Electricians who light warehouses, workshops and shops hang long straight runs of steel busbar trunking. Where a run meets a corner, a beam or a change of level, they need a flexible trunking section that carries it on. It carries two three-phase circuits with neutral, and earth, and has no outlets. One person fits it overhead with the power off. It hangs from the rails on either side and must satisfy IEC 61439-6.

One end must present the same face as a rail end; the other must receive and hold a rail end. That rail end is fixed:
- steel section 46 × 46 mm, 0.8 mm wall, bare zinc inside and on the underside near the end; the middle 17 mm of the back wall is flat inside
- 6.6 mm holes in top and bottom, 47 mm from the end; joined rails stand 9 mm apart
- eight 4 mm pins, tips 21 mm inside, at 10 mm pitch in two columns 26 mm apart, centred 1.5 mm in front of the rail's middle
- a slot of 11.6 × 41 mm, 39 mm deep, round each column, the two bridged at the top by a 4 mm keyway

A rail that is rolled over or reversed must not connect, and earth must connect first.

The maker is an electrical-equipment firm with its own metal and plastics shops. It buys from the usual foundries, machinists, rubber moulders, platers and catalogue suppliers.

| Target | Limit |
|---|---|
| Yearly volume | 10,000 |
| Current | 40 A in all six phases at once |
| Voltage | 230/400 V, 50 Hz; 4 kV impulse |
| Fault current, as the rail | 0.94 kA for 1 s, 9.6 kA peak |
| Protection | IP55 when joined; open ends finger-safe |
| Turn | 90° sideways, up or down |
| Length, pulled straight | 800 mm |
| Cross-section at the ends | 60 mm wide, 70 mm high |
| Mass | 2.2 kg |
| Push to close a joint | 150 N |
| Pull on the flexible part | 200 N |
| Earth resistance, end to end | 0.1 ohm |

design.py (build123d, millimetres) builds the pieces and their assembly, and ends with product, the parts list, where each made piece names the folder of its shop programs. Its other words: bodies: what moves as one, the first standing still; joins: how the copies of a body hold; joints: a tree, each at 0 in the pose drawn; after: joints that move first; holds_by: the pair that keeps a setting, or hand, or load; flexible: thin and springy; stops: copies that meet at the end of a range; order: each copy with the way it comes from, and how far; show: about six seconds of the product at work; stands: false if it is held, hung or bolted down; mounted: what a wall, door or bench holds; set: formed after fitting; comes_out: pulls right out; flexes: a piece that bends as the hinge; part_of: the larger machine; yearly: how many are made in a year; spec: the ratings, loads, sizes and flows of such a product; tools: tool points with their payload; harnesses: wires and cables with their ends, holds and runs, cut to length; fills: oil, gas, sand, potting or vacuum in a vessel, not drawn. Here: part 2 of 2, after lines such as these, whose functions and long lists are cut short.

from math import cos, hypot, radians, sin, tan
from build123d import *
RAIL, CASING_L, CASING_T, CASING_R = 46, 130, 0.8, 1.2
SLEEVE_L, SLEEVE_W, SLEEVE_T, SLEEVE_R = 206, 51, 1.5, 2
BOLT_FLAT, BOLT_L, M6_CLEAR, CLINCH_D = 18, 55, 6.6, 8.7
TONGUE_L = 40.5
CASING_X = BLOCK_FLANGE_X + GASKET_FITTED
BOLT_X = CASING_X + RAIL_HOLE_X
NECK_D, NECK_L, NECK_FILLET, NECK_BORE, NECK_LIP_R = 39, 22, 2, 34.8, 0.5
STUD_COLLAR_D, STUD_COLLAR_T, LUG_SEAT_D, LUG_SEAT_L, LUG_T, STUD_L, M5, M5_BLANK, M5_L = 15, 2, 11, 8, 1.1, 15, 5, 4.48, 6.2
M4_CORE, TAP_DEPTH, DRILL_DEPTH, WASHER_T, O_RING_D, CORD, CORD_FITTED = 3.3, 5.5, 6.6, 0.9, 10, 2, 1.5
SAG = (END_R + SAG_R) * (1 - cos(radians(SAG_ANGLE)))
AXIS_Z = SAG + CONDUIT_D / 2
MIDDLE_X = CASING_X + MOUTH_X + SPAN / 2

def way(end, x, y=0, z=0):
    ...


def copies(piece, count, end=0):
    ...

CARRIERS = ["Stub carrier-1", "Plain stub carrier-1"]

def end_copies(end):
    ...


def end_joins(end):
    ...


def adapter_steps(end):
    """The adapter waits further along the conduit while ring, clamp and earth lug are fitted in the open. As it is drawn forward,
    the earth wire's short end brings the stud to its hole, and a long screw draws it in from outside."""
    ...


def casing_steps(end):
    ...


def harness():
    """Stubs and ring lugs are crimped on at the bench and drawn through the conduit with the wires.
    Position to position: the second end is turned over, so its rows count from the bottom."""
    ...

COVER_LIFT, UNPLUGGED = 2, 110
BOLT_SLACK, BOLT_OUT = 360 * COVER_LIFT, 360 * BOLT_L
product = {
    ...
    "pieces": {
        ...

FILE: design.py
        "Earth nut": {"bought": "serrated flange nut M5, class 8, zinc plated, DIN 6923", "material": "steel, class 8", "finish": "zinc steel",
                      "grams": 2.1, "threads": [{"male": False, "d": M5, "pitch": 0.8, "from": [0, 0, 0], "to": [0, 0, 5]}]},
        "Lock washer": {"bought": "spring lock washer M4, DIN 127 B, 4.1 x 7.6 x 0.9", "material": "zinc steel", "finish": "zinc steel", "grams": 0.2},
        "O-ring": {"bought": f"ORING {O_RING_D}x{CORD}"},
        "Carrier screw": {"bought": "TAPPING 2.9x9.5"},
        "Clamp screw": {"bought": "TAPPING 2.9x9.5"},
    },
    "bodies": {"sleeve": ["Sleeve channel-1"], "cover": ["Sleeve cover-1"], "inner bolt": ["Joint bolt-1"], "outer bolt": ["Joint bolt-2"],
               "sleeve end": [*end_copies(0), "Conduit-1"], "plain end": end_copies(1)},
    "joins": [*end_joins(0), *end_joins(1),
              *[[name, "Jointing block-1", "weld"] for name in copies("Block cap", 2)],  # ultrasonic
              ["Jointing block-1", "Earth contact-1", "stake"],
              *[[name, f"Contact-{k // 2 + 1}", "clamp"] for k, name in enumerate(copies("Contact spring", 16))],
              *[[name, "Sleeve channel-1", "press"] for name in copies("Clinch nut", 2)]],  # the sheet flows into the nut's undercut
    "joints": [
        *[{"name": name, "type": "screw", "on": "sleeve", "moves": name, "at": [x, 0, AXIS_Z], "axis": [0, 0, 1], "pitch": 1,
           "range": [0, BOLT_OUT], "comes_out": True} for name, x in (("inner bolt", BOLT_X), ("outer bolt", -BOLT_X))],
        {"name": "cover", "type": "slide", "on": "sleeve", "moves": "cover", "at": [0, 0, AXIS_Z], "axis": [0, 0, 1], "range": [0, COVER_LIFT],
         "after": {"inner bolt": BOLT_SLACK, "outer bolt": BOLT_SLACK}, "holds_by": "hand"},
        {"name": "plug", "type": "slide", "on": "sleeve", "moves": "sleeve end", "at": [CASING_X, 0, AXIS_Z], "axis": [1, 0, 0], "range": [0, UNPLUGGED],
         "after": {"inner bolt": BOLT_OUT, "outer bolt": BOLT_SLACK}, "comes_out": True},
        # The conduit bends along its whole length, and as far up and down as sideways
        {"name": "bend", "type": "hinge", "on": "sleeve end", "moves": "plain end", "at": [MIDDLE_X, 0, AXIS_Z - SAG], "axis": [0, 0, 1],
         "range": [-90, 90], "flexes": "Conduit-1", "holds_by": "hand"}],
    "stops": [{"joint": "cover", "at": 0, "between": ["Sleeve cover-1", "Casing-1"]},
              {"joint": "cover", "at": COVER_LIFT, "between": ["Sleeve cover-1", "Joint bolt-1"]},
              {"joint": "plug", "at": 0, "between": ["Stub carrier-1", "Jointing block-1"]}],
    "harnesses": [harness()],
    "order": [
        {"put": ["Conduit-1"]},
        *[{"put": [f"Adapter-{end + 1}"], "from": way(end, -1), "travel": NECK_L + 10} for end in (0, 1)],
        *[{"put": [f"Conduit seal-{end + 1}"], "from": way(end, -1), "travel": 100} for end in (0, 1)],
        *[{"put": copies("Conductor stub", 8, end), "from": way(end, -1), "travel": 10} for end in (0, 1)],
        *adapter_steps(0), *adapter_steps(1), *casing_steps(0), *casing_steps(1),
        *[{"group": f"contact {k + 1}", "steps": [{"put": [f"Contact-{k + 1}"]}, {"put": copies("Contact spring", 2, k), "from": [0, 1, 0], "travel": 8}]} for k in range(8)],
        {"group": "block", "steps": [
            {"put": ["Jointing block-1"]},
            {"put": ["Block cap-1"], "from": [1, 0, 0], "travel": 5},
            *[{"put": [f"@contact {k + 1}"], "from": [-1, 0, 0], "travel": 2 * TONGUE_L} for k in range(8)],
            {"put": ["Block cap-2"], "from": [-1, 0, 0], "travel": 5},
            {"put": ["Joint gasket-1"], "from": [1, 0, 0], "travel": RAIL},
            {"put": ["Joint gasket-2"], "from": [-1, 0, 0], "travel": RAIL},
            {"put": ["Earth contact-1"], "from": [0, 1, 0], "travel": 10}]},
        {"group": "channel", "steps": [
            {"put": ["Sleeve channel-1"]}, {"put": copies("Clinch nut", 2), "from": [0, 0, -1], "travel": 5},
            {"put": ["@block"], "path": [[0, 1.6, 0], [0, 0, RAIL]]}]},
        {"put": ["@channel"], "from": [-1, 0, 0], "travel": UNPLUGGED},
        {"put": ["Sleeve cover-1"], "from": [0, 0, 1], "travel": 15},
        {"put": copies("Joint bolt", 2), "from": [0, 0, 1], "travel": BOLT_L + 10}],  # the outer one is tightened only once the next rail is in
    "show": [{"move": {"inner bolt": BOLT_OUT, "outer bolt": BOLT_SLACK}, "seconds": 1},
             {"move": {"cover": COVER_LIFT, "plug": UNPLUGGED}, "seconds": 1}, {"move": {"cover": 0, "plug": 0}, "seconds": 1},
             {"move": {"inner bolt": 0, "outer bolt": 0}, "seconds": 1},
             {"move": {"bend": 90}, "seconds": 1.25}, {"move": {"bend": 0}, "seconds": 1.25}],
    "fills": [{"in": "Jointing block-1", "of": "contact grease", "litres": 0.0005}],  # silicone-free, on the jaws and the earth contact
    "stands": False,
    "mounted": ["Sleeve channel-1", "Casing-2"],  # held by the rails on both sides
    # ka is for one second (9.6 at the peak); ip holds with both ends plugged; the loads are a pull on the conduit and the push that plugs it
    "spec": {"volts": 400, "amps": 40, "hz": 50, "ka": 0.94, "bil_kv": 4, "watts_lost": 17, "ip": 55, "size": [701, SLEEVE_W, None],
             "loads": [{"on": "Conduit-1", "newtons": 200, "way": [-1, 0, 0]}, {"on": CARRIERS[1], "newtons": 150, "way": [-1, 0, 0]}],
             "mates": [["Sleeve channel-1", "trunking sleeve 46 x 46"], ["Jointing block-1", "trunking plug 2 x 4"], ["Casing-2", "trunking rail 46 x 46"]],
             "swap": {"pull": [1, 0, 0], "grip": "Casing-1", "release": "inner bolt", "live": False, "tools": True}},
}
